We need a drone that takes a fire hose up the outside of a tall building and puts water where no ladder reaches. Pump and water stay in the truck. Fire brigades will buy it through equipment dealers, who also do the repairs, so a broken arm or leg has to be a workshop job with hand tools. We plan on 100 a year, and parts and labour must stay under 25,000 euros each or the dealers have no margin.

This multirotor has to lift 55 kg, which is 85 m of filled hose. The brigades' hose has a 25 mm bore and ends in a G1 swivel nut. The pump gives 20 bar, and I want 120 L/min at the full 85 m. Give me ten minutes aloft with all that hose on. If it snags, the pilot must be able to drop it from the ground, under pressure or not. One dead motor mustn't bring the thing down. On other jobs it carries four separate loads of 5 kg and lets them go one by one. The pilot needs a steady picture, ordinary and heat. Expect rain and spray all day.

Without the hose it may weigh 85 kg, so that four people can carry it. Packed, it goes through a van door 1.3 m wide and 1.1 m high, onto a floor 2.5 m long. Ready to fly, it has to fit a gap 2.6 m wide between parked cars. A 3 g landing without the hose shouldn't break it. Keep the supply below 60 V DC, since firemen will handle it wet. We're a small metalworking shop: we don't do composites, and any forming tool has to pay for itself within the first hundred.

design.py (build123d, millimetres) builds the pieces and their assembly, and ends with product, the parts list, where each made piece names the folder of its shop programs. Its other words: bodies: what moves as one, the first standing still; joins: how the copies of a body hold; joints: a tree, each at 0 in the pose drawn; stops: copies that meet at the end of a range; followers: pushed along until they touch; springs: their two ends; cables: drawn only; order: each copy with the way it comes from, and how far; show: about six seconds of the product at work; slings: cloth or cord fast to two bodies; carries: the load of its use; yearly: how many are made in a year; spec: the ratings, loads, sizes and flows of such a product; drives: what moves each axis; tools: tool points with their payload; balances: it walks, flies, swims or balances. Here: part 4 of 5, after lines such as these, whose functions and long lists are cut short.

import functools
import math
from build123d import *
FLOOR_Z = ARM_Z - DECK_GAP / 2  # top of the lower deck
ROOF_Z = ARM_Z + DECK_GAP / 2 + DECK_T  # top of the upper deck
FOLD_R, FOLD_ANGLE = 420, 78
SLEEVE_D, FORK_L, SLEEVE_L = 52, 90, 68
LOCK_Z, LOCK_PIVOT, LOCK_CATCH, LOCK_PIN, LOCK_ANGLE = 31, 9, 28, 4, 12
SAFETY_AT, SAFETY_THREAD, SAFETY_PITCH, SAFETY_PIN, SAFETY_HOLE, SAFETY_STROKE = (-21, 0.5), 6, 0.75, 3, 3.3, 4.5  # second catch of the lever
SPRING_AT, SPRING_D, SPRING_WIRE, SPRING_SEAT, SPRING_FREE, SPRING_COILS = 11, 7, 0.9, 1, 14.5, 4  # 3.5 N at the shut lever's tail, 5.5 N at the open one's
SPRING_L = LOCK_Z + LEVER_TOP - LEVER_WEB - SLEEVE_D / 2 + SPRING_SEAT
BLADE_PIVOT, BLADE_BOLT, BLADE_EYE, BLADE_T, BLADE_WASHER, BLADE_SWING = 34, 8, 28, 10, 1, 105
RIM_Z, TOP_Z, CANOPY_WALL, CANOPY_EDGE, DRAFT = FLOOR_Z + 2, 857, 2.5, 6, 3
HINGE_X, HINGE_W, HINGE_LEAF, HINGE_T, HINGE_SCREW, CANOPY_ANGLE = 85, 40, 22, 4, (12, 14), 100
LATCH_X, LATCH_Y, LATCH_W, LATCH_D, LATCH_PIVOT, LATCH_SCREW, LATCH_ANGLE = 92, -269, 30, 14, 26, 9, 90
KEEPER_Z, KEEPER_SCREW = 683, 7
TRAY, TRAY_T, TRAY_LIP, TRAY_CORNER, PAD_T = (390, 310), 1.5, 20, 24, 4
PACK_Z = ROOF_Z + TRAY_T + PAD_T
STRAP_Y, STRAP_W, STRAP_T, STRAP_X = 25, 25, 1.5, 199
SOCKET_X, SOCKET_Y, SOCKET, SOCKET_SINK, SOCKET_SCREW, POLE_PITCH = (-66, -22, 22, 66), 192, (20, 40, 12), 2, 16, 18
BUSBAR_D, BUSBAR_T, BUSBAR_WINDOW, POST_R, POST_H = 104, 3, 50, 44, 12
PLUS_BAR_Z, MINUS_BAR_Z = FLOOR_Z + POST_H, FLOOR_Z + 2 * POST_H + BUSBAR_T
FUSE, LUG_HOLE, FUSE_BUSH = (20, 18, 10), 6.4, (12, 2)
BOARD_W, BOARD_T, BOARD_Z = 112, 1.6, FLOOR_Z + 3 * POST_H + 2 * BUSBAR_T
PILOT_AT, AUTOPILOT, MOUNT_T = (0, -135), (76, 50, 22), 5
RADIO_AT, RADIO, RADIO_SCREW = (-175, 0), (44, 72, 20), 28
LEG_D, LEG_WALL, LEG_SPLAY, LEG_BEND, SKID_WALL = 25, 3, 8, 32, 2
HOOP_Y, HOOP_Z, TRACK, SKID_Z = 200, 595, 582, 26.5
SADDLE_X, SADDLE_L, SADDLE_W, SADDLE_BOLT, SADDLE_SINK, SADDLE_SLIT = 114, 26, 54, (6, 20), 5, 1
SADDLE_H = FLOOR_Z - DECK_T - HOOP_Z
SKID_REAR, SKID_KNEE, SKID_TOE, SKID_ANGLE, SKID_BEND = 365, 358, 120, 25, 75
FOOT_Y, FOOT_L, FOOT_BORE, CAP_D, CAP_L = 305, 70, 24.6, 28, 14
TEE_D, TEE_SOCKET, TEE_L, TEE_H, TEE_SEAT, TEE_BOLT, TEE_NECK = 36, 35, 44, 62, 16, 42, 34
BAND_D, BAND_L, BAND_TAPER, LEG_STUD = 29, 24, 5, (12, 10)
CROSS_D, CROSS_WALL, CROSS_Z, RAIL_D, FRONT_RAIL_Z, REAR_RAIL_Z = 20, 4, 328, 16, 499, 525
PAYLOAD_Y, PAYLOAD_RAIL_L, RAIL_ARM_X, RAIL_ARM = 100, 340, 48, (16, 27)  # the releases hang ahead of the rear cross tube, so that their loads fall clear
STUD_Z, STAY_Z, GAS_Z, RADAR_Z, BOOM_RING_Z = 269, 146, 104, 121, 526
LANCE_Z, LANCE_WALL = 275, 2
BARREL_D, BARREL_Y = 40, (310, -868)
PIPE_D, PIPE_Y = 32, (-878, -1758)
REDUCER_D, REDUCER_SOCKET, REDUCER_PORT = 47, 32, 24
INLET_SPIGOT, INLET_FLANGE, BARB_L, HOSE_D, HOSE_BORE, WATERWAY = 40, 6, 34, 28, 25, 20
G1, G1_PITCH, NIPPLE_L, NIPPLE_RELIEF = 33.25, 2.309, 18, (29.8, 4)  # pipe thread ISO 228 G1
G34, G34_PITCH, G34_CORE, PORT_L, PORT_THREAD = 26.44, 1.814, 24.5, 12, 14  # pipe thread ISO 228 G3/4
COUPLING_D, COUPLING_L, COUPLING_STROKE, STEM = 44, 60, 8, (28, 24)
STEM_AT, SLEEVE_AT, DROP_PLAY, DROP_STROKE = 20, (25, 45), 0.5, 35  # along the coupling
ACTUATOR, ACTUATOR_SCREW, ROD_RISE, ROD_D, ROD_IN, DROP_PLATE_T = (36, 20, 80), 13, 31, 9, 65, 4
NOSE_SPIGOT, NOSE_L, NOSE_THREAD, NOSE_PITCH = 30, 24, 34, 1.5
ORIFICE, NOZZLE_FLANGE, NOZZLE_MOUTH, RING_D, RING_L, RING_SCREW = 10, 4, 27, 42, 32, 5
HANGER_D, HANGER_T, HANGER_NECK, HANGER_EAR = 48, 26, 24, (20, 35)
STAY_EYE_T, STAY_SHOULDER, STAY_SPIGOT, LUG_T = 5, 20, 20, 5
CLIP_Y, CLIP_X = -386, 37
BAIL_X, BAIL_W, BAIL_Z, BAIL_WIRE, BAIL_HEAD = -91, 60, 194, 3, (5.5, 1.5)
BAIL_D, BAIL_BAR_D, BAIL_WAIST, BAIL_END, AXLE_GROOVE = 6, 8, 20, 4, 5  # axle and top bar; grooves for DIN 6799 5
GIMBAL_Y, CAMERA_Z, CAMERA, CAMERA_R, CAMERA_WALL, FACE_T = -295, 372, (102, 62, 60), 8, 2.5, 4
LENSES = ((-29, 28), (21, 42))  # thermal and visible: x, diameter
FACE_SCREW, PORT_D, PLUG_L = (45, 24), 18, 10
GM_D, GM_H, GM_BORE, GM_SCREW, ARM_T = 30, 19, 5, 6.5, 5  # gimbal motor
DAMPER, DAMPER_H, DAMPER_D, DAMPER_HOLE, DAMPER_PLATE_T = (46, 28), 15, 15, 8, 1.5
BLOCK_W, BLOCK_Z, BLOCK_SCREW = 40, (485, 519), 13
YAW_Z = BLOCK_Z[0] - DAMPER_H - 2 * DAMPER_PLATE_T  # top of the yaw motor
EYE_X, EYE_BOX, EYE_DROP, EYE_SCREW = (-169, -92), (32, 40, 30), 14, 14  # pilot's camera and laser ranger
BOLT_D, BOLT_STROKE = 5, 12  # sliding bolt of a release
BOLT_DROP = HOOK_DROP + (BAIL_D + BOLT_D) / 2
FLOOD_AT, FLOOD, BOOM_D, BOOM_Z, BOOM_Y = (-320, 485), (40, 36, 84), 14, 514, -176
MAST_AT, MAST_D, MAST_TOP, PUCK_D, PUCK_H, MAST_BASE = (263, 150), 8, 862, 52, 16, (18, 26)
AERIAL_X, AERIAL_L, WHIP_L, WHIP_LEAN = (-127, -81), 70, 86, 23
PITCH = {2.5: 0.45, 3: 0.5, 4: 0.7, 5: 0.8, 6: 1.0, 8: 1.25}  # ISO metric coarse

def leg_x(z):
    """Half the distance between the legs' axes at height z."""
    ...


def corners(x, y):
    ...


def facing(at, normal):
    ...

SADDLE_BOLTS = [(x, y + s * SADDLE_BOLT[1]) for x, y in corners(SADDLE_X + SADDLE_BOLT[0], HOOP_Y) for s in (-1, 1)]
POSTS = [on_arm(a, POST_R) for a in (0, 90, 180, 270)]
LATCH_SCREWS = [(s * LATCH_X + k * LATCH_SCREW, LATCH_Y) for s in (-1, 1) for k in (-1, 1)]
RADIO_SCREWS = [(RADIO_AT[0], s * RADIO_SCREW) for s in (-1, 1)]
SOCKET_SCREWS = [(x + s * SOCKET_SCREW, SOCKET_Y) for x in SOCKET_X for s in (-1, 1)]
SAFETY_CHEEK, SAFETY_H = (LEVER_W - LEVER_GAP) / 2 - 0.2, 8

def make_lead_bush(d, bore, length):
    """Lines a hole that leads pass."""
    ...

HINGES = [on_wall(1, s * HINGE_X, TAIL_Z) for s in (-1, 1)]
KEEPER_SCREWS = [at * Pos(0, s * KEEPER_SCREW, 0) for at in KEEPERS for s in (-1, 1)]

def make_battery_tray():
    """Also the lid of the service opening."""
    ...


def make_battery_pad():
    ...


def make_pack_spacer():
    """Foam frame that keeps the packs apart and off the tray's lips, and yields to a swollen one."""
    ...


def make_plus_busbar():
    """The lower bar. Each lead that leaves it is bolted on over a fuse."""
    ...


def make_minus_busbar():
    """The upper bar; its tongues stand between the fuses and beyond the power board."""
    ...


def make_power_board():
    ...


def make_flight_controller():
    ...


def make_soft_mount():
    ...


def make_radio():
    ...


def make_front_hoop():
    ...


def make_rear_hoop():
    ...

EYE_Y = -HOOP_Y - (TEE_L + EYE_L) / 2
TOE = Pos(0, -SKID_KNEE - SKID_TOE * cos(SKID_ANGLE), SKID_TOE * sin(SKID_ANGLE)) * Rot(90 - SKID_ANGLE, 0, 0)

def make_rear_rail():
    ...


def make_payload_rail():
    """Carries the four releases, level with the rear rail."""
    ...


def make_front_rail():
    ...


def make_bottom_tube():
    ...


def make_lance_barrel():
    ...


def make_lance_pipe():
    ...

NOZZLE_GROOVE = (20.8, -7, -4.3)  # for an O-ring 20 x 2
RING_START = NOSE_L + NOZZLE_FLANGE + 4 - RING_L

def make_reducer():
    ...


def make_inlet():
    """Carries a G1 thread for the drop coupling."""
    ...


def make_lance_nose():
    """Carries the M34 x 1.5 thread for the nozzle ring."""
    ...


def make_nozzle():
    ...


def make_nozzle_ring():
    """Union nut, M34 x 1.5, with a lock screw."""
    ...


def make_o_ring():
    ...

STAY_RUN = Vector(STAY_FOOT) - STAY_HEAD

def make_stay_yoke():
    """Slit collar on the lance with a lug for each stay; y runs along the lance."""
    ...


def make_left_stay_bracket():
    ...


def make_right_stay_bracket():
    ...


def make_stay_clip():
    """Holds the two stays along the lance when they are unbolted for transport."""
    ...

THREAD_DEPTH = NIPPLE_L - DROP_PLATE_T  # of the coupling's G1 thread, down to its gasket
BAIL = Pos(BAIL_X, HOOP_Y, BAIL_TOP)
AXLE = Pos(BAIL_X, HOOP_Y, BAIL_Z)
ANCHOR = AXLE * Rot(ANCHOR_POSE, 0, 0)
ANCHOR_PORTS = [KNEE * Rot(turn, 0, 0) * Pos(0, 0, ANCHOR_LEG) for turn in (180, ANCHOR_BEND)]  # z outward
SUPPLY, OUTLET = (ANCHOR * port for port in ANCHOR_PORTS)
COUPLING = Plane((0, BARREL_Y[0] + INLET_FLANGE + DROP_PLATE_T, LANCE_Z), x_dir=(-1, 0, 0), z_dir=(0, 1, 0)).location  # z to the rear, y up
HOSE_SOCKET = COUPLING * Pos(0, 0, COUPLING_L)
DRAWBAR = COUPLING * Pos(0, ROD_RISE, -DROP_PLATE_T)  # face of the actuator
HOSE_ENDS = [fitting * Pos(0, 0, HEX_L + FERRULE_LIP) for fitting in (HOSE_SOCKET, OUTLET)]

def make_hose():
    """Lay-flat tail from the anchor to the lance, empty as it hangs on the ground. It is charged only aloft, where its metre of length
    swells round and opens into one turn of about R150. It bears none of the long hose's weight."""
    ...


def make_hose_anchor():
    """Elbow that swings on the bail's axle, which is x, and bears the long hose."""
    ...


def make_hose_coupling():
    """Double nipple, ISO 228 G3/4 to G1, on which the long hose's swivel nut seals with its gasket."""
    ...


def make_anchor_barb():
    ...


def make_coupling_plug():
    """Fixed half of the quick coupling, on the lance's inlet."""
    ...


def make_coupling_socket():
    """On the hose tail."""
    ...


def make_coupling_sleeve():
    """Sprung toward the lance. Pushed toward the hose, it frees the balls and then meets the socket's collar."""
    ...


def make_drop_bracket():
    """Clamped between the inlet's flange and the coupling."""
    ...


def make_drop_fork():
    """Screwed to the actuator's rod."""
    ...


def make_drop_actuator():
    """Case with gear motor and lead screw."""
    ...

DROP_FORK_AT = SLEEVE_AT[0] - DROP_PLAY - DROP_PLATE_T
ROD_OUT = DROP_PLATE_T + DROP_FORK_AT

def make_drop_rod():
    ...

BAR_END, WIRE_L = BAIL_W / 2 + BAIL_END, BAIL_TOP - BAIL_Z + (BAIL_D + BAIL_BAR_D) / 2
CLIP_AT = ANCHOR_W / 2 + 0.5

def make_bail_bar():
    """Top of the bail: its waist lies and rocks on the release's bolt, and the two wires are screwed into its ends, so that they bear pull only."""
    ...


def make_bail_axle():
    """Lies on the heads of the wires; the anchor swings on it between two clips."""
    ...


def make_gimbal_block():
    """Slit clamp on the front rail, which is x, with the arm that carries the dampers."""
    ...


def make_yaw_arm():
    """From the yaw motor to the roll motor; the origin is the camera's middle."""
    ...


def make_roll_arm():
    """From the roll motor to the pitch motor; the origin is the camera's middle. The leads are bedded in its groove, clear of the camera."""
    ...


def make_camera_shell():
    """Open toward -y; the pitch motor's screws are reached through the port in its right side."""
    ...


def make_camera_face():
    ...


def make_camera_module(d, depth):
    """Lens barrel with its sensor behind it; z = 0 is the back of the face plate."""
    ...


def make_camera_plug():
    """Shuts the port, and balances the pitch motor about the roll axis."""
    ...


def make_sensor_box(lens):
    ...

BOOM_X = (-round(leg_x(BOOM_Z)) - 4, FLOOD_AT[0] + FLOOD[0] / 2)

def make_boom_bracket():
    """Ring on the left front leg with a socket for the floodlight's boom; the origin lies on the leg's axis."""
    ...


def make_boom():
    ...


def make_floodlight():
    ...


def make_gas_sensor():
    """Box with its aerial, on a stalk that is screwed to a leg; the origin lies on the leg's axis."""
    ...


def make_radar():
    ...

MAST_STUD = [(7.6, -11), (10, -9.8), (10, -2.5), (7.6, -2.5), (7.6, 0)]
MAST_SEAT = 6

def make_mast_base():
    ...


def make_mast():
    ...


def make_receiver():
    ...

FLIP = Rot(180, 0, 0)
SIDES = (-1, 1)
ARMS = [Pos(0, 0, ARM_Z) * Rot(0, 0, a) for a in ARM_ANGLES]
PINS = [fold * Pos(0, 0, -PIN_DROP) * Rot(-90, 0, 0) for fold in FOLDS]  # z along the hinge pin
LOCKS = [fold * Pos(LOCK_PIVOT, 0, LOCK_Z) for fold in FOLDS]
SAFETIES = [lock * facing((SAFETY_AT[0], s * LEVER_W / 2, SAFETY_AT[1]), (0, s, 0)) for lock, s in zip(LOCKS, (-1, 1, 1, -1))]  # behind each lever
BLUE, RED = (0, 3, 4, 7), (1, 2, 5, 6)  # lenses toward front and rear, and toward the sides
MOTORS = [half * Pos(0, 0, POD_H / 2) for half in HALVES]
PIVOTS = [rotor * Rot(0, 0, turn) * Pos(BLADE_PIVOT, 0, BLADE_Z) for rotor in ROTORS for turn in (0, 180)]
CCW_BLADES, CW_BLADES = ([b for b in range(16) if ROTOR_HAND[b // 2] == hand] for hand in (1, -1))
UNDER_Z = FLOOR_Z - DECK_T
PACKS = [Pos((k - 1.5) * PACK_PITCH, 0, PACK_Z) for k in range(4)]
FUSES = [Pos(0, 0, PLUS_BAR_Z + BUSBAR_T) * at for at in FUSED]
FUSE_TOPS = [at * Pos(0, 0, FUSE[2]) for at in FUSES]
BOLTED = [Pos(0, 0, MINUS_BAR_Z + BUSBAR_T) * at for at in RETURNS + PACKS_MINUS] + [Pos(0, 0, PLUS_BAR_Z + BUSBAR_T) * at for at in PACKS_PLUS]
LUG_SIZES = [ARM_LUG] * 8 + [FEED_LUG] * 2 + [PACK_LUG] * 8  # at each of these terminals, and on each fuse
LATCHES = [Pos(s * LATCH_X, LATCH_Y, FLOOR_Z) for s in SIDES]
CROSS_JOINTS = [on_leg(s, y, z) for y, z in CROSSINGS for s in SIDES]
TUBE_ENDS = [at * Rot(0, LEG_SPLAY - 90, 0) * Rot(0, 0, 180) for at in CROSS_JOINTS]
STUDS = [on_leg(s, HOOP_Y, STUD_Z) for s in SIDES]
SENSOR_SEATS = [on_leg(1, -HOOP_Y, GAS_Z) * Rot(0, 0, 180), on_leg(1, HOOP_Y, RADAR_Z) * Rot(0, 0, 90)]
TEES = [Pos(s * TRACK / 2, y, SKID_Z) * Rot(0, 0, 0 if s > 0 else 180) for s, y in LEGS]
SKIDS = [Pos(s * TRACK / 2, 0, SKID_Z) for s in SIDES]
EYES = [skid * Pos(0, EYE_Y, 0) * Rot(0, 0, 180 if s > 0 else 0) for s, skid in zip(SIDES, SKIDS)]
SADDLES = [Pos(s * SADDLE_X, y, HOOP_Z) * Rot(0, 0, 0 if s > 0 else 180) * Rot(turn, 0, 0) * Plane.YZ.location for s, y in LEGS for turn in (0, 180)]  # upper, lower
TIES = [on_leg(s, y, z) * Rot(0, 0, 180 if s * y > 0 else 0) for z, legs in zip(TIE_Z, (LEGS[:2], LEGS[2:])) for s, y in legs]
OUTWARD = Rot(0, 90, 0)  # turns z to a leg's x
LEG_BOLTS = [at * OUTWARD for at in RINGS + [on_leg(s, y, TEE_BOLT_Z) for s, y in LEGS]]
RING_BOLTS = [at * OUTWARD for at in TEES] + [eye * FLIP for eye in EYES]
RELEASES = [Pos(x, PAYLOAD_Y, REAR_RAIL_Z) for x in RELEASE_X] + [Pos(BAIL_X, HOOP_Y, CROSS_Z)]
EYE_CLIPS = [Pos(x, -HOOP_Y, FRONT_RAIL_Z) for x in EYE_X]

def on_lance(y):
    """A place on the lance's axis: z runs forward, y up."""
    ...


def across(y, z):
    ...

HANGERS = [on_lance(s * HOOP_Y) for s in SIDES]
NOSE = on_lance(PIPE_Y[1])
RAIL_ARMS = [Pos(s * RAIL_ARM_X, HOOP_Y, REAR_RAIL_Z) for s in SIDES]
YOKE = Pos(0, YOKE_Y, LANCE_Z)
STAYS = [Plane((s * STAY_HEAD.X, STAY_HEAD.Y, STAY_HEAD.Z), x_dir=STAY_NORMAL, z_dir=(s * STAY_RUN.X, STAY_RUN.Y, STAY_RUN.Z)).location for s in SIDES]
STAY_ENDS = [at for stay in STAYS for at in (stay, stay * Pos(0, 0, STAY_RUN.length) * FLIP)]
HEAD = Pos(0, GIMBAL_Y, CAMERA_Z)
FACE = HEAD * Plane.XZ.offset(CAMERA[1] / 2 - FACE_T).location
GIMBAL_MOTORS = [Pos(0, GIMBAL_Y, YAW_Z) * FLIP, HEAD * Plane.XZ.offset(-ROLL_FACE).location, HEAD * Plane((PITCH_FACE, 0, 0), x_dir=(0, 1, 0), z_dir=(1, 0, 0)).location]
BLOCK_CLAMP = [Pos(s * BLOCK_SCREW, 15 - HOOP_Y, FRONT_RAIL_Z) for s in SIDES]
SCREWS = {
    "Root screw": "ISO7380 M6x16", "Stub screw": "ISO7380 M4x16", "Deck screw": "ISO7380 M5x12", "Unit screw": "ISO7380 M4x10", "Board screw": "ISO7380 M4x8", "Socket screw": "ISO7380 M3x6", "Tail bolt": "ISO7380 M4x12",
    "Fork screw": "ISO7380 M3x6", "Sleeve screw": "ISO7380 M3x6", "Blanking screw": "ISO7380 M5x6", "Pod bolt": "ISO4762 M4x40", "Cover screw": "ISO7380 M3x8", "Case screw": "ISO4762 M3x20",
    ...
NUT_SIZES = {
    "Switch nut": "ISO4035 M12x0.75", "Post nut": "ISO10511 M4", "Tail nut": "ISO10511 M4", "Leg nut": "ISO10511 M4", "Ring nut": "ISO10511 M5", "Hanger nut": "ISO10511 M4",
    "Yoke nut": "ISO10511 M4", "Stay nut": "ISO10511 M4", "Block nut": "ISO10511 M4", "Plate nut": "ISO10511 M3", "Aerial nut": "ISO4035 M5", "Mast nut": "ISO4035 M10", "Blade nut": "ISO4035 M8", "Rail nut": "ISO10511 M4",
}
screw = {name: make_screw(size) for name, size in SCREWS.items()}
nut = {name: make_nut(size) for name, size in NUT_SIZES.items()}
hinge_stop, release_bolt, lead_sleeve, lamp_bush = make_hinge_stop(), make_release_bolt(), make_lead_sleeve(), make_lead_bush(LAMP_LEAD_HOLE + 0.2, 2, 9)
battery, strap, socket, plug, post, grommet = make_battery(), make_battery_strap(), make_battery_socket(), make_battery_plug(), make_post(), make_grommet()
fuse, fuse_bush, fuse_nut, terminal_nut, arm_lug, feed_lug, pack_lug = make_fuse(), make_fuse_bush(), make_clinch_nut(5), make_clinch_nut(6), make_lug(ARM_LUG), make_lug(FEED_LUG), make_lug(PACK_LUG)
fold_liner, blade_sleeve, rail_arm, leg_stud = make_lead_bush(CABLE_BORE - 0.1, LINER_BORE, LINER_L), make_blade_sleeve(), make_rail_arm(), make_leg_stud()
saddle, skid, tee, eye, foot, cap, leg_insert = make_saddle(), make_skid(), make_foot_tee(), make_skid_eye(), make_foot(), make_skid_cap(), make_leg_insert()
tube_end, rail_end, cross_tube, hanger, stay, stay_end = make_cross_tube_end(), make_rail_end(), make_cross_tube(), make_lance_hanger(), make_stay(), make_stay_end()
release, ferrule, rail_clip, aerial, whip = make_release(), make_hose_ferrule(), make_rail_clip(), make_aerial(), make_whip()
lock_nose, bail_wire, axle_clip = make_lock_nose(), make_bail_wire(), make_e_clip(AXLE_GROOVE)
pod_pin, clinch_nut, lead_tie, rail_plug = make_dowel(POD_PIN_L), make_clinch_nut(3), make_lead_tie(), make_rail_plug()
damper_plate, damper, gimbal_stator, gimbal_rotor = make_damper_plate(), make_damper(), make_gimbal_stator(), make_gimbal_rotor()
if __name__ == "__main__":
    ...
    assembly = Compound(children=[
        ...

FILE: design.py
        *[at * Pos(0, 0, -CANOPY_WALL) * FLIP * screw["Keeper screw"] for at in KEEPER_SCREWS],  # Keeper screw

        Pos(0, 0, ROOF_Z) * make_battery_tray(),  # Battery tray-1
        Pos(0, 0, ROOF_Z + TRAY_T) * make_battery_pad(),  # Battery pad-1
        Pos(0, 0, PACK_Z) * make_pack_spacer(),  # Pack spacer-1
        *[at * battery for at in PACKS],  # Battery
        *[Pos(0, s * STRAP_Y, ROOF_Z) * strap for s in SIDES],  # Battery strap
        *[Pos(x, SOCKET_Y, ROOF_Z) * socket for x in SOCKET_X],  # Battery socket
        *[Pos(x, SOCKET_Y, ROOF_Z + SOCKET[2]) * plug for x in SOCKET_X],  # Battery plug
        *[Pos(x, y, ROOF_Z + 3) * screw["Socket screw"] for x, y in SOCKET_SCREWS],  # Socket screw
        *[Pos(x, y, FLOOR_Z + k * (POST_H + BUSBAR_T)) * post for k in range(3) for x, y in POSTS],  # Insulating post
        *[Pos(x, y, UNDER_Z) * FLIP * nut["Post nut"] for x, y in POSTS],  # Post nut
        Pos(0, 0, PLUS_BAR_Z) * make_plus_busbar(),  # Plus busbar-1
        Pos(0, 0, MINUS_BAR_Z) * make_minus_busbar(),  # Minus busbar-1
        *[at * Pos(0, 0, -BUSBAR_T) * FLIP * fuse_nut for at in FUSES],  # Fuse nut
        *[at * Pos(0, 0, -BUSBAR_T) * FLIP * terminal_nut for at in BOLTED],  # Terminal nut
        *[at * fuse for at in FUSES[:8]],  # Controller fuse
        *[at * fuse for at in FUSES[8:]],  # Feed fuse
        *[at * arm_lug for at in FUSE_TOPS[:8] + BOLTED[:8]],  # Controller lug
        *[at * feed_lug for at in FUSE_TOPS[8:] + BOLTED[8:10]],  # Feed lug
        *[at * pack_lug for at in BOLTED[10:]],  # Pack lug
        *[at * Pos(0, 0, lug[1]) * fuse_bush for at, lug in zip(FUSE_TOPS, LUG_SIZES)],  # Fuse bush
        *[at * Pos(0, 0, lug[1] + FUSE_BUSH[1]) * screw["Fuse screw"] for at, lug in zip(FUSE_TOPS, LUG_SIZES)],  # Fuse screw
        *[at * Pos(0, 0, lug[1]) * screw["Terminal screw"] for at, lug in zip(BOLTED, LUG_SIZES)],  # Terminal screw
        Pos(0, 0, BOARD_Z) * make_power_board(),  # Power board-1
        *[Pos(x, y, BOARD_Z + BOARD_T) * screw["Board screw"] for x, y in POSTS],  # Board screw
        Pos(*PILOT_AT, FLOOR_Z) * make_soft_mount(),  # Soft mount-1
        Pos(*PILOT_AT, FLOOR_Z + MOUNT_T) * make_flight_controller(),  # Flight controller-1
        Pos(*RADIO_AT, FLOOR_Z) * make_radio(),  # Radio-1
        *[Pos(x, y, UNDER_Z) * FLIP * screw["Unit screw"] for x, y in RADIO_SCREWS + LATCH_SCREWS],  # Unit screw
        *[Pos(x, 0, UNDER_Z) * aerial for x in AERIAL_X],  # Aerial
        *[Pos(x, 0, FLOOR_Z) * nut["Aerial nut"] for x in AERIAL_X],  # Aerial nut
        Pos(*MAST_AT, FLOOR_Z) * make_mast_base(),  # Mast base-1
        Pos(*MAST_AT, UNDER_Z) * FLIP * nut["Mast nut"],  # Mast nut-1
        Pos(*MAST_AT, (FLOOR_Z + MAST_SEAT + MAST_TOP) / 2) * make_mast(),  # Mast-1
        Pos(*MAST_AT, MAST_TOP) * make_receiver(),  # Satellite receiver-1

        Pos(0, -HOOP_Y, 0) * make_front_hoop(),  # Front hoop-1
        Pos(0, HOOP_Y, 0) * make_rear_hoop(),  # Rear hoop-1
        *[at * saddle for at in SADDLES],  # Saddle
        *[at * facing((SADDLE_BOLT[1], SADDLE_H - SADDLE_SINK, -SADDLE_BOLT[0]), (0, 1, 0)) * screw["Saddle screw"] for at in SADDLES],  # Saddle screw
        *[Pos(x, y, HOOP_Z - SADDLE_H + SADDLE_SINK) * FLIP * screw["Saddle bolt"] for x, y in SADDLE_BOLTS],  # Saddle bolt
        *[at * lead_tie for at in TIES],  # Lead tie
        *[at * leg_insert for at in CROSS_JOINTS],  # Leg insert
        *[at * rail_end for at in TUBE_ENDS[:2]],  # Rail end
        *[at * tube_end for at in TUBE_ENDS[2:]],  # Cross tube end
        *[at * OUTWARD * Pos(0, 0, LEG_D / 2) * screw["Tube end screw"] for at in CROSS_JOINTS],  # Tube end screw
        *[at * OUTWARD * FLIP * Pos(0, 0, LEG_D / 2) * leg_stud for at in STUDS],  # Leg stud
        *[at * OUTWARD * Pos(0, 0, LEG_D / 2) * screw["Stud screw"] for at in STUDS],  # Stud screw
        *[at * OUTWARD * Pos(0, 0, LEG_D / 2) * screw["Sensor screw"] for at in SENSOR_SEATS],  # Sensor screw
        across(-HOOP_Y, FRONT_RAIL_Z) * make_front_rail(),  # Front rail-1
        across(HOOP_Y, REAR_RAIL_Z) * make_rear_rail(),  # Rear rail-1
        *[at * OUTWARD * rail_arm for at in RAIL_ARMS],  # Rail arm
        *[at * Pos(0, 0, RAIL_ARM[1] / 2) * screw["Rail bolt"] for at in RAIL_ARMS],  # Rail bolt
        *[at * FLIP * Pos(0, 0, RAIL_ARM[1] / 2) * nut["Rail nut"] for at in RAIL_ARMS],  # Rail nut
        across(PAYLOAD_Y, REAR_RAIL_Z) * make_payload_rail(),  # Payload rail-1
        *[facing((s * PAYLOAD_RAIL_L / 2, PAYLOAD_Y, REAR_RAIL_Z), (s, 0, 0)) * rail_plug for s in SIDES],  # Rail plug
        *[across(s * HOOP_Y, CROSS_Z) * cross_tube for s in SIDES],  # Cross tube
        *[at * tee for at in TEES],  # Foot tee
        *[at * skid for at in SKIDS],  # Skid
        *[at * eye for at in EYES],  # Skid eye
        across(EYE_Y, SKID_Z) * make_bottom_tube(),  # Bottom tube-1
        *[at * Pos(0, 0, BAND_D / 2) * screw["Leg bolt"] for at in LEG_BOLTS],  # Leg bolt
        *[at * FLIP * Pos(0, 0, BAND_D / 2) * nut["Leg nut"] for at in LEG_BOLTS],  # Leg nut
        *[at * Pos(0, 0, (TEE_D + 1) / 2) * screw["Ring bolt"] for at in RING_BOLTS],  # Ring bolt
        *[at * FLIP * Pos(0, 0, (TEE_D + 1) / 2) * nut["Ring nut"] for at in RING_BOLTS],  # Ring nut
        *[at * Pos(0, s * FOOT_Y, 0) * Rot(90, 0, 0) * foot for s in SIDES for at in SKIDS],  # Foot
        *[at * end * cap for end in (TOE, Pos(0, SKID_REAR, 0) * Rot(-90, 0, 0)) for at in SKIDS],  # Skid cap

        *[at * hanger for at in HANGERS],  # Lance hanger
        *[at * Pos(0, CROSS_Z - LANCE_Z, HANGER_T / 2) * screw["Hanger bolt"] for at in HANGERS],  # Hanger bolt
        *[at * Pos(0, CROSS_Z - LANCE_Z, -HANGER_T / 2) * FLIP * nut["Hanger nut"] for at in HANGERS],  # Hanger nut
        *[at * Pos(HANGER_EAR[0] / 2, 5 - HANGER_EAR[1], 0) * OUTWARD * screw["Pinch screw"] for at in HANGERS],  # Pinch screw
        on_lance(sum(BARREL_Y) / 2) * make_lance_barrel(),  # Lance barrel-1
        on_lance(BARREL_Y[1]) * make_reducer(),  # Reducer-1
        on_lance(BARREL_Y[1]) * facing((0, REDUCER_D / 2, -REDUCER_PORT), (0, 1, 0)) * screw["Port screw"],  # Port screw-17
        on_lance(sum(PIPE_Y) / 2) * make_lance_pipe(),  # Lance pipe-1
        NOSE * make_lance_nose(),  # Lance nose-1
        NOSE * Pos(0, 0, NOSE_L) * make_nozzle(),  # Nozzle-1
        NOSE * Pos(0, 0, NOSE_L + sum(NOZZLE_GROOVE[1:]) / 2) * make_o_ring(),  # Nozzle seal-1
        NOSE * make_nozzle_ring(),  # Nozzle ring-1
        NOSE * facing((0, (PIPE_D - 0.5) / 2 + 6, RING_SCREW), (0, 1, 0)) * screw["Lock screw"],  # Lock screw-1
        on_lance(BARREL_Y[0]) * make_inlet(),  # Inlet-1
        Location() * make_hose(),  # Hose tail-1
        HOSE_SOCKET * make_coupling_socket(),  # Coupling socket-1
        COUPLING * make_coupling_sleeve(),  # Coupling sleeve-1
        COUPLING * make_coupling_plug(),  # Coupling plug-1
        COUPLING * Pos(0, 0, -DROP_PLATE_T) * make_drop_bracket(),  # Drop bracket-1
        DRAWBAR * make_drop_actuator(),  # Drop actuator-1
        DRAWBAR * make_drop_rod(),  # Drop rod-1
        *[DRAWBAR * Pos(s * ACTUATOR_SCREW, 0, DROP_PLATE_T) * screw["Actuator screw"] for s in SIDES],  # Actuator screw
        COUPLING * Pos(0, 0, DROP_FORK_AT) * make_drop_fork(),  # Drop fork-1
        DRAWBAR * Pos(0, 0, ROD_OUT + DROP_PLATE_T) * screw["Rod screw"],  # Rod screw-1
        OUTLET * make_anchor_barb(),  # Anchor barb-1
        ANCHOR * make_hose_anchor(),  # Hose anchor-1
        SUPPLY * make_hose_coupling(),  # Hose coupling-1
        *[at * ferrule for at in HOSE_ENDS],  # Hose ferrule
        BAIL * OUTWARD * make_bail_bar(),  # Bail bar-1
        AXLE * OUTWARD * make_bail_axle(),  # Bail axle-1
        *[AXLE * Pos(s * BAIL_W / 2, 0, -BAIL_D / 2) * bail_wire for s in SIDES],  # Bail wire
        *[AXLE * Rot(0, 0, turn) * OUTWARD * Pos(0, 0, CLIP_AT) * axle_clip for turn in (180, 0)],  # Axle clip
        *[at * release for at in RELEASES],  # Release
        *[at * release_bolt for at in RELEASES],  # Release bolt
        on_lance(CLIP_Y) * make_stay_clip(),  # Stay clip-1
        YOKE * make_stay_yoke(),  # Stay yoke-1
        YOKE * Pos(7, 0, -PIPE_D / 2 - 8) * OUTWARD * screw["Yoke bolt"],  # Yoke bolt-1
        YOKE * Pos(-7, 0, -PIPE_D / 2 - 8) * OUTWARD * FLIP * nut["Yoke nut"],  # Yoke nut-1
        Pos(-leg_x(STAY_Z), -HOOP_Y, STAY_Z) * make_left_stay_bracket(),  # Left stay bracket-1
        Pos(leg_x(STAY_Z), -HOOP_Y, STAY_Z) * make_right_stay_bracket(),  # Right stay bracket-1
        *[at * Pos(0, 0, STAY_RUN.length / 2) * stay for at in STAYS],  # Stay
        *[at * stay_end for at in STAY_ENDS],  # Stay end
        *[at * OUTWARD * Pos(0, 0, STAY_EYE_T / 2) * screw["Stay bolt"] for at in STAY_ENDS],  # Stay bolt
        *[at * OUTWARD * FLIP * Pos(0, 0, STAY_EYE_T / 2 + LUG_T) * nut["Stay nut"] for at in STAY_ENDS],  # Stay nut

        Pos(0, -HOOP_Y, FRONT_RAIL_Z) * make_gimbal_block(),  # Gimbal block-1
        *[at * Pos(0, 0, 7) * screw["Block bolt"] for at in BLOCK_CLAMP],  # Block bolt
        *[at * Pos(0, 0, BLOCK_Z[0] - FRONT_RAIL_Z) * FLIP * nut["Block nut"] for at in BLOCK_CLAMP],  # Block nut
        *[Pos(0, GIMBAL_Y, z) * damper_plate for z in (BLOCK_Z[0] - DAMPER_PLATE_T, YAW_Z)],  # Damper plate
        *[Pos(s * BLOCK_SCREW, GIMBAL_Y, BLOCK_Z[0] + 6) * screw["Plate bolt"] for s in SIDES],  # Plate bolt
        *[Pos(s * BLOCK_SCREW, GIMBAL_Y, BLOCK_Z[0] - DAMPER_PLATE_T) * FLIP * nut["Plate nut"] for s in SIDES],  # Plate nut
        *[Pos(x, GIMBAL_Y + y, YAW_Z + DAMPER_PLATE_T) * damper for x, y in corners(*DAMPER)],  # Damper
        Pos(0, GIMBAL_Y, YAW_Z) * make_lead_bush(GM_BORE + 0.9, 4, 3),  # Gimbal bush-1
        *[at * gimbal_stator for at in GIMBAL_MOTORS],  # Gimbal stator
        *[at * gimbal_rotor for at in GIMBAL_MOTORS],  # Gimbal rotor
        *[at * Pos(0, s * GM_SCREW, GM_H + ARM_T) * screw["Gimbal screw"] for at in GIMBAL_MOTORS[:2] for s in SIDES],  # Gimbal screw
        *[at * Pos(0, s * GM_SCREW, -ARM_T) * FLIP * screw["Gimbal screw"] for at in GIMBAL_MOTORS[1:] for s in SIDES],  # Gimbal screw
        *[GIMBAL_MOTORS[0] * Pos(0, s * GM_SCREW, -DAMPER_PLATE_T) * FLIP * screw["Short gimbal screw"] for s in SIDES],  # Short gimbal screw
        *[GIMBAL_MOTORS[2] * Pos(0, s * GM_SCREW, GM_H + CAMERA_WALL) * screw["Short gimbal screw"] for s in SIDES],  # Short gimbal screw
        HEAD * make_yaw_arm(),  # Yaw arm-1
        HEAD * make_roll_arm(),  # Roll arm-1
        HEAD * make_camera_shell(),  # Camera shell-1
        FACE * make_camera_face(),  # Camera face-1
        *[FACE * Pos(x, y, FACE_T - 1.5) * screw["Face screw"] for x, y in corners(*FACE_SCREW)],  # Face screw
        FACE * Pos(LENSES[0][0], 0, 0) * make_camera_module(LENSES[0][1], 32),  # Thermal camera-1
        FACE * Pos(LENSES[1][0], 0, 0) * make_camera_module(LENSES[1][1], 48),  # Zoom camera-1
        HEAD * Pos(CAMERA[0] / 2, 0, 0) * OUTWARD * make_camera_plug(),  # Camera plug-1

        *[at * rail_clip for at in EYE_CLIPS],  # Rail clip
        *[at * Pos(0, s * EYE_SCREW, 5) * screw["Clip screw"] for at in EYE_CLIPS for s in SIDES],  # Clip screw
        EYE_CLIPS[0] * Pos(0, 0, -EYE_DROP) * make_sensor_box(8),  # Pilot camera-1
        EYE_CLIPS[1] * Pos(0, 0, -EYE_DROP) * make_sensor_box(12),  # Laser ranger-1
        Pos(-leg_x(BOOM_RING_Z), -HOOP_Y, BOOM_RING_Z) * make_boom_bracket(),  # Boom bracket-1
        Pos(sum(BOOM_X) / 2, 0, 0) * across(BOOM_Y, BOOM_Z) * make_boom(),  # Boom-1
        Pos(FLOOD_AT[0], BOOM_Y, FLOOD_AT[1]) * make_floodlight(),  # Floodlight-1
        Pos(leg_x(GAS_Z), -HOOP_Y, GAS_Z) * make_gas_sensor(),  # Gas sensor-1
        Pos(leg_x(RADAR_Z), HOOP_Y, RADAR_Z) * make_radar(),  # Height radar-1
    ])


# ================================================================ product
def one(name, k=0):
    return f"{name}-{k + 1}"


def some(name, count, k=0):
    """The copies of a piece that belong to unit k, if each unit has count of them."""
    return [one(name, k * count + i) for i in range(count)]


def of_unit(k, **counts):
    return [copy for name, count in counts.items() for copy in some(name.replace("_", " "), count, k)]


def spot(place, *at):
    return [round(v, 3) for v in (place * Pos(*at)).position]


def way(place, *direction):
    return [round(v, 6) for v in (place * Pos(*direction)).position - place.position]


def made(material, finish, **more):
    return {"material": material, "finish": finish, **more}


def bought(name, finish, grams, material="PA6", **more):
    return {"bought": name, "finish": finish, "grams": grams, "material": material, **more}


def thread(d, start, end, male=False, pitch=None):
    return {"male": male, "d": d, "pitch": pitch or PITCH[d], "from": list(start), "to": list(end)}


def holes(d, places, start, end):
    return [thread(d, (x, y, start), (x, y, end)) for x, y in places]


AL, AL_HARD, AL_SHEET = "aluminium 6061-T6", "aluminium 7075-T6", "aluminium 5052-H32"
BLACK, GRAPHITE, FIRE_RED, NYLON = "#141416 anodised", "#38393c anodised", "#e01b28 paint", "#1b1b1d plastic"
MOTOR = "frameless outrunner motor 9641, 100 rpm/V, 36 slots, 42 poles, 45.6 V, 105 A, 170 A peak"
GIMBAL_MOTOR = "hollow-shaft gimbal motor 2508 with magnetic encoder and driver, 12 V 2.5 W"
SERVO_RELEASE = "payload release with motor and screw, 12 V 0.6 A, with clamp for 20 mm tube"
DROP_COUPLING = "ball-lock quick coupling DN20, full bore, 25 bar: plug G1 female with gasket, socket with 25 mm tail"
DROP_ACTUATOR = "micro linear actuator with gear motor 256:1, lead screw and limit switches, stroke 35, 300 N, 12 V 1 A"
PLUNGER = "stainless index plunger M6 x 0.75, pin 3, with rest position"
HINGE, LATCH = "torque hinge 40 x 44, 2.5 N m", "rubber draw latch, 85 long"
DOWEL = "hardened stainless dowel pin ISO 8734 4 x 16"
G1_SOCKET = [thread(G1, (0, 0, 0), (0, 0, THREAD_DEPTH), False, G1_PITCH)]
G34_MALE = [thread(G34, (0, 0, 0), (0, 0, -PORT_L), True, G34_PITCH)]
lug = lambda gauge, grams: bought(f"crimped tube lug {gauge} AWG, M6, tinned", "zinc steel", grams, "copper")
GM_HOLES = [(0, s * GM_SCREW) for s in SIDES]

PIECES = {
    "Lower deck": made(AL, BLACK), "Upper deck": made(AL, BLACK), "Web": made(AL, BLACK), "Standoff": made(AL, "#b3202a anodised"), "Root block": made(AL, BLACK), "Gasket": made("foam", "black rubber"),
    "Arm stub": made(AL, BLACK), "Arm tube": made(AL, BLACK), "Arm fork": made(AL_HARD, GRAPHITE), "Arm sleeve": made(AL_HARD, GRAPHITE), "Hinge pin": made("stainless steel 420", "stainless steel"),
    "Hinge bush": made("phosphor bronze", "bronze"), "Lock lever": made(AL_HARD, "#c4161f paint"), "Lock nose": made("PA12", NYLON), "Lock spring": made("stainless spring steel 301", "stainless steel"), "Arm seal": made("foam", "black rubber"),
    "Pod half": made(AL, GRAPHITE), "Pod cover": made(AL, "#5c5c60 anodised"), "Controller case": made(AL, GRAPHITE),
    "Blue lens": made("acrylic", "#1f4fc8 plastic", folder="lens"), "Red lens": made("acrylic", "#e01b28 plastic", folder="lens"),
    "Motor base": made(AL, GRAPHITE), "Motor bell": made(AL, GRAPHITE), "Motor shaft": made("stainless steel 420", "stainless steel"), "Bearing spacer": made(AL_HARD, "aluminium"),
    "Shaft retainer": made("stainless steel 303", "stainless steel"), "Hub": made(AL_HARD, GRAPHITE), "Hub plate": made(AL_HARD, GRAPHITE), "Blade washer": made("PTFE", NYLON),
    "Blade sleeve": made("stainless steel 303", "stainless steel"), "Tail seal": made("foam", "black rubber"), "Grip cup": made("PA12", NYLON),
    "Canopy": made("ASA", "#ec1c2e plastic"), "Tail panel": made(AL_SHEET, "#ec1c2e paint"), "Backing plate": made(AL, BLACK), "Hinge stop": made("PA12", NYLON),

    "Battery tray": made(AL_SHEET, BLACK), "Battery pad": made("foam", "black rubber"), "Pack spacer": made("foam", "black rubber"), "Plus busbar": made("copper", "#c4161f paint"), "Minus busbar": made("copper", "#1b1b1d paint"),
    "Power board": made("FR4", "green"), "Soft mount": made("foam", "black rubber"), "Mast": made(AL_HARD, BLACK),
    "Mast base": made(AL_HARD, BLACK, threads=[thread(10, (0, 0, MAST_STUD[2][1]), (0, 0, MAST_STUD[0][1]), True, 1.5)]),
    "Front hoop": made("stainless steel 304", "#141416 paint"), "Rear hoop": made("stainless steel 304", "#141416 paint"), "Saddle": made(AL, BLACK), "Leg insert": made(AL, BLACK), "Rail end": made(AL, BLACK), "Cross tube end": made(AL, BLACK),
    "Front rail": made(AL, BLACK), "Rear rail": made(AL, BLACK), "Cross tube": made(AL, BLACK), "Foot tee": made("PA12", NYLON), "Skid": made(AL, BLACK), "Skid eye": made("PA12", NYLON),
    "Bottom tube": made(AL, BLACK), "Foot": made("foam", "black rubber"), "Leg stud": made(AL, BLACK), "Rail arm": made(AL, BLACK), "Payload rail": made(AL, BLACK),
    "Lance hanger": made(AL, BLACK), "Lance barrel": made(AL, BLACK), "Reducer": made(AL, "#6a2c34 anodised"), "Lance pipe": made(AL, BLACK), "Nozzle": made(AL, "#050505 anodised"),
    "Inlet": made(AL, "aluminium", threads=[thread(G1, (0, 0, -INLET_FLANGE - NIPPLE_L), (0, 0, -INLET_FLANGE - NIPPLE_RELIEF[1]), True, G1_PITCH)]),
    "Hose anchor": made(AL, "aluminium", threads=[thread(G34, spot(port, 0, 0, 0), spot(port, 0, 0, -PORT_THREAD), False, G34_PITCH) for port in ANCHOR_PORTS]),
    "Lance nose": made(AL, BLACK, threads=[thread(NOSE_THREAD, (0, 0, NOSE_L), (0, 0, NOSE_L - 14), True, NOSE_PITCH)]),
    "Nozzle ring": made(AL, FIRE_RED, threads=[thread(NOSE_THREAD, (0, 0, RING_START), (0, 0, NOSE_L), False, NOSE_PITCH)]),
    "Bail bar": made("stainless steel 420", "blackened steel", threads=[thread(BAIL_WIRE, *[(k * BAIL_BAR_D / 2, 0, s * BAIL_W / 2) for k in (1, -1)]) for s in SIDES]),
    "Bail wire": made("stainless steel 304", "stainless steel", threads=[thread(BAIL_WIRE, (0, 0, WIRE_L), (0, 0, WIRE_L - BAIL_BAR_D - 2), True)]),
    "Bail axle": made("stainless steel 420", "blackened steel"), "Drop bracket": made(AL, BLACK), "Drop fork": made(AL_HARD, BLACK),
    "Stay clip": made("PA12", NYLON), "Stay yoke": made("PA12", NYLON), "Left stay bracket": made("PA12", NYLON),
    "Right stay bracket": made("PA12", NYLON), "Stay": made(AL, BLACK), "Stay end": made(AL, GRAPHITE),
    "Gimbal block": made("PA12", NYLON), "Damper plate": made(AL, BLACK), "Yaw arm": made("PA12", NYLON), "Roll arm": made("PA12", NYLON), "Camera shell": made("PA12", "#232426 plastic"),
    "Camera face": made("PA12", "#232426 plastic"), "Camera plug": made("brass C360", "#1b1b1d paint"), "Rail clip": made("PA12", NYLON), "Boom bracket": made("PA12", NYLON), "Boom": made(AL, "aluminium"),
}
for name, piece in PIECES.items():
    piece.setdefault("folder", name.lower().replace(" ", "_"))
PIECES |= {name: {"bought": size, "finish": FIRE_RED if name == "Lock screw" else "blackened steel"} for name, size in (SCREWS | NUT_SIZES).items()}
PIECES |= {
    "Pin clip": {"bought": "DIN6799 6"}, "Axle clip": {"bought": "DIN6799 5"}, "Pod pin": {"bought": "ISO2338 4x20"}, "Hinge nut": {"bought": "CLINCH M3"}, "Fuse nut": {"bought": "CLINCH M5"}, "Terminal nut": {"bought": "CLINCH M6"},
    "Nozzle seal": {"bought": "ORING 20x2", "material": "rubber NBR"},
    "Lock pivot": bought(DOWEL, "stainless steel", 1.6, "stainless steel 420"), "Lock catch": bought(DOWEL, "stainless steel", 1.6, "stainless steel 420"),
    "Bearing outer ring": {"bought": "BEARING 6003"}, "Bearing inner ring": {"bought": "BEARING 6003"},
    "Arming switch": bought("latching push switch 12 mm, two poles, IP67, 24 V 2 A", "#c4161f plastic", 9, threads=[thread(12, (0, 0, 0), (0, 0, -14), True, 0.75)]),
    "Safety plunger": bought(PLUNGER, "stainless steel", 2.5, "stainless steel 303", threads=[thread(SAFETY_THREAD, (0, 0, 0), (0, 0, -SAFETY_CHEEK), True, SAFETY_PITCH)]),
    "Safety pin": bought(PLUNGER, NYLON, 1.5, "stainless steel 303"),
    "Stator": bought(MOTOR, "copper", 1260, "electrical steel M270-35A"), "Magnet ring": bought(MOTOR, "steel", 380, "steel"),
    "Speed controller": bought("sensorless speed controller 6-14S 200 A, potted, with enable input and 12 V lamp output", "#12401f plastic", 110, "FR4"),
    "Lamp": bought("LED module 12 V 1 W", "white plastic", 3, "FR4"),
    "CCW blade": bought("folding carbon propeller blade 40 x 13 inch, CCW", "#262628 plastic", 125, "carbon fibre"),
    "CW blade": bought("folding carbon propeller blade 40 x 13 inch, CW", "#262628 plastic", 125, "carbon fibre"),
    "Moving hinge leaf": bought(HINGE, BLACK, 28, "zinc", threads=holes(3, [(s * HINGE_SCREW[0], HINGE_SCREW[1]) for s in SIDES], 0, HINGE_T)), "Fixed hinge leaf": bought(HINGE, BLACK, 28, "zinc"),
    "Latch base": bought(LATCH, NYLON, 14, threads=holes(4, [(s * LATCH_SCREW, 0) for s in SIDES], 0, 9)), "Latch strap": bought(LATCH, "black rubber", 12, "rubber EPDM"),
    "Latch keeper": bought("keeper for a rubber draw latch, with brass inserts", NYLON, 6, threads=holes(3, [(0, s * KEEPER_SCREW) for s in SIDES], 0, 4.5)),
    "Battery": bought("lithium-ion battery 12S 45.6 V 30 Ah with protection board, solid-state switch, 300 A fuse, thermistor and CAN port", "#30343a plastic", 7000, "ABS"),
    "Battery strap": bought("webbing strap 25 mm with cam buckle", "#d8621c plastic", 55, "fabric"),
    "Battery socket": bought("anti-spark panel socket 350 A, 2 poles and 4 data pins, keyed", "#e0b41c plastic", 45), "Battery plug": bought("anti-spark plug 350 A, 2 poles and 4 data pins, keyed", "#e0b41c plastic", 50),
    "Controller fuse": bought("bolt-on cube fuse 58 V 150 A", "#e8e2d0 plastic", 14, "copper"), "Feed fuse": bought("bolt-on cube fuse 58 V 30 A", "#e8e2d0 plastic", 12, "copper"),
    "Fuse bush": bought("insulating bush M5 for a cube fuse, glass-epoxy", "#3c6e3c plastic", 0.6, "FR4"), "Controller lug": lug(8, 5), "Feed lug": lug(16, 2), "Pack lug": lug(4, 10),
    "Insulating post": bought("insulating spacer M4 x 12, polyamide with brass threads, male and female", "white plastic", 3, threads=[thread(4, (0, 0, 0), (0, 0, -8), True), thread(4, (0, 0, POST_H), (0, 0, POST_H - 8))]),
    "Flight controller": bought("flight controller with three inertial units, two 5 V inputs, 3 W", "#d8621c plastic", 95, "ABS"),
    "Radio": bought("radio and video link 2.4 GHz, four aerials, two Ethernet video inputs, 12 V 10 W", "aluminium", 110, AL, threads=holes(4, [(0, s * RADIO_SCREW) for s in SIDES], 0, 8)),
    "Aerial": bought("stub aerial 2.4 GHz, bulkhead mount", NYLON, 8, threads=[thread(5, (0, 0, 0), (0, 0, 8), True)]),
    "Whip aerial": bought("whip aerial 2.4 GHz with knuckle", NYLON, 10, threads=[thread(5, (0, 0, 0), (0, 0, 6), True)]),
    "Satellite receiver": bought("satellite receiver with compass, 5 V 0.5 W", NYLON, 35, "ABS"), "Grommet": bought("grommet 10 x 14 x 3", "black rubber", 1, "rubber EPDM"),
    "Skid cap": bought("tube end cap 25 mm", "#f0303a plastic", 4, "TPE"), "Rail plug": bought("tube end plug 20 x 2", NYLON, 2, "TPE"),
    "Hose tail": bought("lay-flat fire hose 25 mm, woven polyester lined with EPDM, 25 bar, 1.1 m", "#a9a9ab rubber", 170, "rubber EPDM"),
    "Hose coupling": bought("double nipple 25 bar, G3/4 male with O-ring to G1 male, flat face", "aluminium", 45, AL, threads=G34_MALE),
    "Anchor barb": bought("hose tail 25 mm, 25 bar, G3/4 male with O-ring", "aluminium", 38, AL, threads=G34_MALE),
    "Coupling socket": bought(DROP_COUPLING, "aluminium", 130, AL), "Coupling sleeve": bought(DROP_COUPLING, "aluminium", 25, AL), "Coupling plug": bought(DROP_COUPLING, "aluminium", 50, AL, threads=G1_SOCKET),
    "Drop actuator": bought(DROP_ACTUATOR, NYLON, 85, threads=holes(4, [(s * ACTUATOR_SCREW, 0) for s in SIDES], 0, -10)),
    "Drop rod": bought(DROP_ACTUATOR, "stainless steel", 30, "stainless steel 303", threads=holes(5, [(0, 0)], ROD_OUT, ROD_OUT - 10)),
    "Lead tie": bought("cable tie with stand-off for 25 mm tube", NYLON, 1),
    "Hose ferrule": bought("crimp ferrule for 25 mm lay-flat hose", "aluminium", 8, AL),
    "Release": bought(SERVO_RELEASE, BLACK, 150, AL), "Release bolt": bought(SERVO_RELEASE, "stainless steel", 3, "stainless steel 420"),
    "Lead sleeve": bought("silicone sleeving 13 mm bore, 18 long", "black rubber", 0.9, "silicone"), "Lamp bush": bought("silicone grommet sleeve 2 x 4 x 9", "black rubber", 0.1, "silicone"),
    "Gimbal bush": bought("silicone grommet sleeve 4 x 6 x 3", "black rubber", 0.1, "silicone"), "Fold liner": bought("silicone tube 21 x 26, 16 long", "black rubber", 3.5, "silicone"),
    "Stub seal": bought("split sealing insert 41 mm for seven leads", "black rubber", 9, "rubber EPDM"), "Slot liner": bought("rubber edge trim, 125 long", "black rubber", 1, "rubber EPDM"),
    "Damper": bought("gimbal damping ball, Shore 40", "black rubber", 2, "silicone"),
    "Gimbal stator": bought(GIMBAL_MOTOR, GRAPHITE, 28, AL, threads=holes(2.5, GM_HOLES, 0, 6)), "Gimbal rotor": bought(GIMBAL_MOTOR, GRAPHITE, 22, AL, threads=holes(2.5, GM_HOLES, GM_H, GM_H - 6)),
    "Thermal camera": bought("thermal camera core 384 x 288 with lens, 12 V 1 W", "#030304 paint", 45, "glass"), "Zoom camera": bought("zoom camera block 2560 x 1440 with an encoder for both cameras, Ethernet, 12 V 3 W", "#030304 paint", 120, "glass"),
    "Pilot camera": bought("pilot's camera, Ethernet, 12 V 2 W", NYLON, 45, "ABS", threads=holes(3, [(0, s * EYE_SCREW) for s in SIDES], 0, -8)),
    "Laser ranger": bought("laser ranger 100 m, 12 V 1 W", NYLON, 50, "ABS", threads=holes(3, [(0, s * EYE_SCREW) for s in SIDES], 0, -8)),
    "Floodlight": bought("LED floodlight 12 V 10 W with clamp for 14 mm tube", GRAPHITE, 190, AL),
    "Gas sensor": bought("gas sensor with aerial, 12 V 1 W", NYLON, 55, "ABS", threads=[thread(5, *(spot(Rot(0, -LEG_SPLAY, 0), LEG_D / 2 + k, 0, 0) for k in (0, 13)))]),
    "Height radar": bought("height radar 24 GHz, 12 V 2 W", NYLON, 50, "ABS", threads=[thread(5, (0, -LEG_D / 2, 0), (0, -LEG_D / 2 - 13, 0))]),
}

ARM_NAMES = ("front left", "front right", "rear right", "rear left")
ROTOR_NAMES = [f"{arm} {level} rotor" for arm in ARM_NAMES for level in ("upper", "lower")]
BLADE_NAMES = [f"{rotor[:-6]} blade {k}" for rotor in ROTOR_NAMES for k in (1, 2)]
BLADES = [one("CCW blade", CCW_BLADES.index(b)) if b in CCW_BLADES else one("CW blade", CW_BLADES.index(b)) for b in range(16)]
LENS_OF = [one("Blue lens", BLUE.index(m)) if m in BLUE else one("Red lens", RED.index(m)) for m in range(8)]
LATCH_NAMES = ("left latch", "right latch")
X, Y, Z, MINUS_X, MINUS_Y, MINUS_Z = [1, 0, 0], [0, 1, 0], [0, 0, 1], [-1, 0, 0], [0, -1, 0], [0, 0, -1]

bodies, joints, stops, drives, springs = {"frame": ["Lower deck-1"]}, [], [], [], []


def joint(kind, name, on, moves, place, axis, copies, **more):
    bodies[moves] = copies
    joints.append({"name": name, "type": kind, "on": on, "moves": moves, "at": spot(place, 0, 0, 0), "axis": way(place, *axis), **more})


hinge, slide = (functools.partial(joint, kind) for kind in ("hinge", "slide"))


def blades_in(k):
    """The angles that lay the four blades of an arm along it, toward the body."""
    inward = lambda b: Vector(way(PIVOTS[b], *Y)).dot(Vector(way(ARMS[k], *MINUS_X)))
    return {BLADE_NAMES[b]: 90 if inward(b) > 0 else -90 for b in range(4 * k, 4 * k + 4)}


for k, arm in enumerate(ARM_NAMES):
    unlocked = {f"{arm} safety": SAFETY_STROKE}
    hinge(f"{arm} fold", "frame", f"{arm} arm", PINS[k], Z,
          of_unit(k, Arm_sleeve=1, Arm_tube=1, Sleeve_screw=2, Hinge_bush=2, Lock_pivot=1, Lock_spring=1, Slot_liner=2, Pod_half=2, Pod_bolt=4, Pod_pin=2, Pod_cover=1, Cover_screw=4, Controller_case=2,
                  Case_screw=8, Speed_controller=2, Lamp=2, Lamp_bush=2, Lead_sleeve=2, Blue_lens=1, Red_lens=1, Lens_screw=4, Motor_base=2, Motor_screw=8, Stator=2, Bearing_outer_ring=4)
          + some("Port screw", 2, 2 * k + 1) + [one("Fold liner", 2 * k + 1)],
          range=[0, FOLD_ANGLE], after={**unlocked, f"{arm} lock": LOCK_ANGLE, **blades_in(k)}, holds_by=[one("Lock lever", k), one("Lock catch", k)])
    hinge(f"{arm} lock", f"{arm} arm", f"{arm} lever", LOCKS[k], Y, of_unit(k, Lock_lever=1, Lock_nose=1, Safety_plunger=1), range=[0, LOCK_ANGLE], after=unlocked)
    slide(f"{arm} safety", f"{arm} lever", f"{arm} safety pin", SAFETIES[k], Z, [one("Safety pin", k)], range=[0, SAFETY_STROKE], holds_by=[one("Safety pin", k), one("Safety plunger", k)])
    stops += [{"joint": f"{arm} fold", "at": at, "between": [one("Arm sleeve", k), one("Arm fork", k)]} for at in (0, FOLD_ANGLE)]
    stops += [{"joint": f"{arm} lock", "at": at, "between": [one(a, k), one(b, k)]} for at, a, b in ((0, "Lock lever", "Lock catch"), (LOCK_ANGLE, "Lock nose", "Arm sleeve"))]
    seat = SLEEVE_D / 2 - SPRING_SEAT - LOCK_Z
    springs.append({"copy": one("Lock spring", k), "from": [f"{arm} arm", spot(LOCKS[k], SPRING_AT, 0, seat)], "to": [f"{arm} lever", spot(LOCKS[k], SPRING_AT, 0, seat + SPRING_L)]})
for m, rotor in enumerate(ROTOR_NAMES):
    hinge(rotor, f"{ARM_NAMES[m // 2]} arm", rotor, MOTORS[m], Z,
          of_unit(m, Motor_bell=1, Motor_shaft=1, Magnet_ring=1, Bearing_inner_ring=2, Bearing_spacer=1, Shaft_retainer=1, Retainer_screw=1, Hub=1, Hub_plate=1, Hub_screw=4, Blade_washer=4, Blade_sleeve=2,
                  Blade_bolt=2, Blade_nut=2))
    # 0.095 N m per ampere, and 17 kPa of shear in the 96 x 41 gap (27 at the peak). Hover takes 5.4 N m, and 7 to 10 with the full hose, up to 12 at the rear left; at full throttle, up to 3600 rpm, a pair lifts about 560 N
    drives.append({"joint": rotor, "by": [one("Stator", m), one("Magnet ring", m)], "rated": 10, "peak": 16, "speed": 21600, "brake": False})
for b, blade in enumerate(BLADE_NAMES):
    hinge(blade, ROTOR_NAMES[b // 2], blade, PIVOTS[b], Z, [BLADES[b]], range=[-BLADE_SWING, BLADE_SWING], holds_by=[one("Blade washer", 2 * b + 1), BLADES[b]])
for k, latch in enumerate(LATCH_NAMES):
    hinge(latch, "frame", latch, LATCHES[k] * Pos(0, 0, LATCH_PIVOT), X, [one("Latch strap", k)], range=[0, LATCH_ANGLE], holds_by=[one("Latch strap", k), one("Latch keeper", k)])
hinge("canopy", "frame", "canopy", HINGES[0] * Pos(0, 0, HINGE_T), X, of_unit(0, Canopy=1, Grip_cup=1, Backing_plate=1, Moving_hinge_leaf=2, Leaf_screw=4, Latch_keeper=2, Keeper_screw=4),
      range=[0, CANOPY_ANGLE], after=dict.fromkeys(LATCH_NAMES, LATCH_ANGLE), holds_by=["Moving hinge leaf-1", "Fixed hinge leaf-1"])
stops.append({"joint": "canopy", "at": CANOPY_ANGLE, "between": ["Moving hinge leaf-1", "Hinge stop-1"]})
hinge("gimbal yaw", "frame", "yaw arm", HEAD, Z, ["Gimbal rotor-1", "Yaw arm-1", "Gimbal stator-2", *some("Gimbal screw", 2, 0), *some("Gimbal screw", 2, 2)], range=[-150, 150])
hinge("gimbal roll", "yaw arm", "roll arm", HEAD, Y, ["Gimbal rotor-2", "Roll arm-1", "Gimbal stator-3", *some("Gimbal screw", 2, 1), *some("Gimbal screw", 2, 3)], range=[-45, 45])
hinge("gimbal pitch", "roll arm", "camera", HEAD, MINUS_X,
      ["Gimbal rotor-3", *some("Short gimbal screw", 2, 1), *of_unit(0, Camera_shell=1, Camera_face=1, Face_screw=4, Thermal_camera=1, Zoom_camera=1, Camera_plug=1)], range=[-110, 60])
drives += [{"joint": f"gimbal {axis}", "by": [one("Gimbal stator", k), one("Gimbal rotor", k)], "rated": 0.05, "peak": 0.12, "speed": 120, "brake": False} for k, axis in enumerate(("yaw", "roll", "pitch"))]
for k, at in enumerate(RELEASES):
    slide(f"release {k + 1}", "frame", f"bolt {k + 1}", at * Pos(0, 0, -BOLT_DROP), MINUS_Y, [one("Release bolt", k)], range=[0, BOLT_STROKE])
    # a 16 mm gear motor gives 0.1 N m at 180 rpm to a screw of 1 mm lead, at 30%; under the hose's 550 N the greased bolt takes 2 x 0.12 x 550 = 130 N
    drives.append({"joint": f"release {k + 1}", "by": [one("Release", k), one("Release bolt", k)], "rated": 180, "peak": 300, "speed": 3, "brake": False})
# To drop the hose, the fork pushes the sleeve open and the socket off the plug, with or without pressure; then release 5 draws its bolt, and tail, anchor and bail fall with the hose
slide("drop coupling", "frame", "drop fork", DRAWBAR, Z, of_unit(0, Drop_rod=1, Drop_fork=1, Rod_screw=1), range=[0, DROP_STROKE])
drives.append({"joint": "drop coupling", "by": ["Drop actuator-1", "Drop rod-1"], "rated": 200, "peak": 300, "speed": 4, "brake": False})
slide("drop sleeve", "hose tail", "coupling sleeve", HOSE_SOCKET, Z, ["Coupling sleeve-1"], range=[0, COUPLING_STROKE])
slide("drop plug", "frame", "hose tail", HOSE_SOCKET, Z, ["Coupling socket-1", "Hose tail-1", "Hose ferrule-1"], range=[0, STEM[1]], comes_out=True,
      after={"drop coupling": DROP_PLAY + COUPLING_STROKE}, holds_by=["Coupling plug-1", "Coupling socket-1"])
followers = [{"joint": "drop sleeve", "between": ["Coupling sleeve-1", "Drop fork-1"], "toward": -1}, {"joint": "drop plug", "between": ["Coupling sleeve-1", "Drop fork-1"], "pushed": True}]
# As drawn, the inlet's mouth is 168 above the ground: the long hose's 60 mm fitting and a bend of R150 lay it level 55 above it. Bail and anchor have no stop: aloft the inlet hangs plumb; dragged, it lies level
# Sideways, the bail's bar rocks on the release's bolt, so that the bail stays in line with the hose when the aircraft rolls
hinge("bail", "frame", "bail", BAIL, X, of_unit(0, Bail_bar=1, Bail_axle=1, Bail_wire=2, Axle_clip=2), slack=True)
hinge("anchor", "bail", "anchor", ANCHOR, X, ["Hose anchor-1", "Hose coupling-1", "Anchor barb-1", "Hose ferrule-2"], slack=True)


def each(count, kind, *pairs):
    return [[one(a, k), one(b, k), kind] for k in range(count) for a, b in pairs]


joins = (
    each(4, "glue", ("Arm stub", "Root block"), ("Arm stub", "Arm fork"), ("Arm tube", "Arm sleeve"), ("Arm seal", "Arm stub"), ("Lock nose", "Lock lever")) + each(4, "press", ("Stub seal", "Arm stub"))
    + each(4, "glue", ("Lock catch", "Arm fork"), ("Lock pivot", "Arm sleeve")) + [[one("Hinge bush", i), one("Arm sleeve", i // 2), "glue"] for i in range(8)]  # the compound also keeps water out of these seats
    + [[one("Fold liner", i), one(("Arm fork", "Arm sleeve")[i % 2], i // 2), "glue"] for i in range(8)] + [[one("Slot liner", m), one("Arm tube", m // 2), "press"] for m in range(8)]
    + each(4, "press", ("Battery plug", "Battery socket"))  # held by its sprung contacts, and pulled by hand
    + each(8, "glue", ("Retainer screw", "Motor shaft"))  # threadlocker
    + each(4, "snap", ("Pin clip", "Hinge pin")) + each(8, "glue", ("Stator", "Motor base"), ("Magnet ring", "Motor bell"), ("Speed controller", "Controller case"), ("Lamp", "Controller case"))
    + each(8, "press", ("Motor shaft", "Motor bell"), ("Pod pin", "Pod half"), ("Lead sleeve", "Motor base"), ("Lamp bush", "Controller case")) + [[one("Bearing outer ring", i), one("Motor base", i // 2), "press"] for i in range(16)]
    + [[one("Fuse nut", i), "Plus busbar-1", "press"] for i in range(10)] + [[one("Terminal nut", i), "Minus busbar-1" if i < 14 else "Plus busbar-1", "press"] for i in range(18)]
    + [[one("Hinge nut", i), "Tail panel-1", "press"] for i in range(4)] + [[one("Lead tie", i), "Rear hoop-1" if at.position.Y > 0 else "Front hoop-1", "tie"] for i, at in enumerate(TIES)]
    + [[one("Leg insert", i), "Rear hoop-1" if at.position.Y > 0 else "Front hoop-1", "glue"] for i, at in enumerate(CROSS_JOINTS)]
    + [[one("Saddle", i), "Front hoop-1" if i < 4 else "Rear hoop-1", "clamp"] for i in range(8)] + [[one("Pod half", m), one("Arm tube", m // 2), "clamp"] for m in range(8)]
    + [[one("Rail end", i), "Front rail-1", "glue"] for i in range(2)] + [[one("Cross tube end", i), ("Rear rail-1", "Cross tube-1", "Cross tube-2")[i // 2], "glue"] for i in range(6)]
    + [[one("Stay end", i), one("Stay", i // 2), "glue"] for i in range(4)] + [[one(name, i), one("Skid", i % 2), "press"] for name in ("Foot", "Skid cap") for i in range(4)]
    + [[one("Release", i), "Payload rail-1" if i < 4 else "Cross tube-2", "clamp"] for i in range(5)] + [[one("Grommet", i), "Lower deck-1", "snap"] for i in range(5)]
    + [[plug, "Payload rail-1", "press"] for plug in some("Rail plug", 2)] + [[one("Damper", i), one("Damper plate", k), "snap"] for i in range(4) for k in range(2)]
    + [[one(a, k), b, kind] for k in range(2) for a, b, kind in (("Skid eye", "Bottom tube-1", "glue"), ("Lance hanger", "Lance barrel-1", "clamp"), ("Rail clip", "Front rail-1", "clamp"),
                                                              ("Rail arm", "Rear rail-1", "glue"), ("Rail arm", "Payload rail-1", "glue"))]
    + [[one("Battery strap", k), one("Battery", i), "tie"] for k in range(2) for i in (0, 3)]
    + [[one(a), one(b), "glue"] for a, b in (
        ("Gasket", "Lower deck"), ("Soft mount", "Lower deck"), ("Flight controller", "Soft mount"), ("Battery pad", "Battery tray"), ("Mast", "Mast base"), ("Satellite receiver", "Mast"),
        ("Inlet", "Lance barrel"), ("Reducer", "Lance barrel"), ("Lance pipe", "Reducer"), ("Lance nose", "Lance pipe"), ("Stay clip", "Lance barrel"), ("Boom", "Boom bracket"),
        ("Thermal camera", "Camera face"), ("Zoom camera", "Camera face"), ("Backing plate", "Canopy"), ("Grip cup", "Canopy"), ("Tail seal", "Tail panel"), ("Pack spacer", "Battery pad"))]
    + [["Camera plug-1", "Camera shell-1", "glue"]]  # with a sealant that lets it be pushed out
    + [[one(a), one(b), "clamp"] for a, b in (("Stay yoke", "Lance pipe"), ("Gimbal block", "Front rail"), ("Floodlight", "Boom"))]
    + [[one("Hose ferrule", i), other, "crimp"] for i, fitting in enumerate(("Coupling socket-1", "Anchor barb-1")) for other in (fitting, "Hose tail-1")]
    + [["Hose tail-1", fitting, "press"] for fitting in ("Coupling socket-1", "Anchor barb-1")]  # pushed over a barb, on which its ferrule squeezes it
    + [[clip, "Bail axle-1", "snap"] for clip in some("Axle clip", 2)] + [["Gimbal bush-1", "Damper plate-2", "glue"]]
)


# ---------------------------------------------------------------- order of assembly
def put(copies, side=None, travel=40, **more):
    return {"put": [copies] if isinstance(copies, str) else copies, **({"from": side, "travel": travel} if side else {}), **more}


def group(name, *steps):
    return {"group": name, "steps": list(steps)}


def bearing(i):
    return [one("Bearing outer ring", i), one("Bearing inner ring", i)]
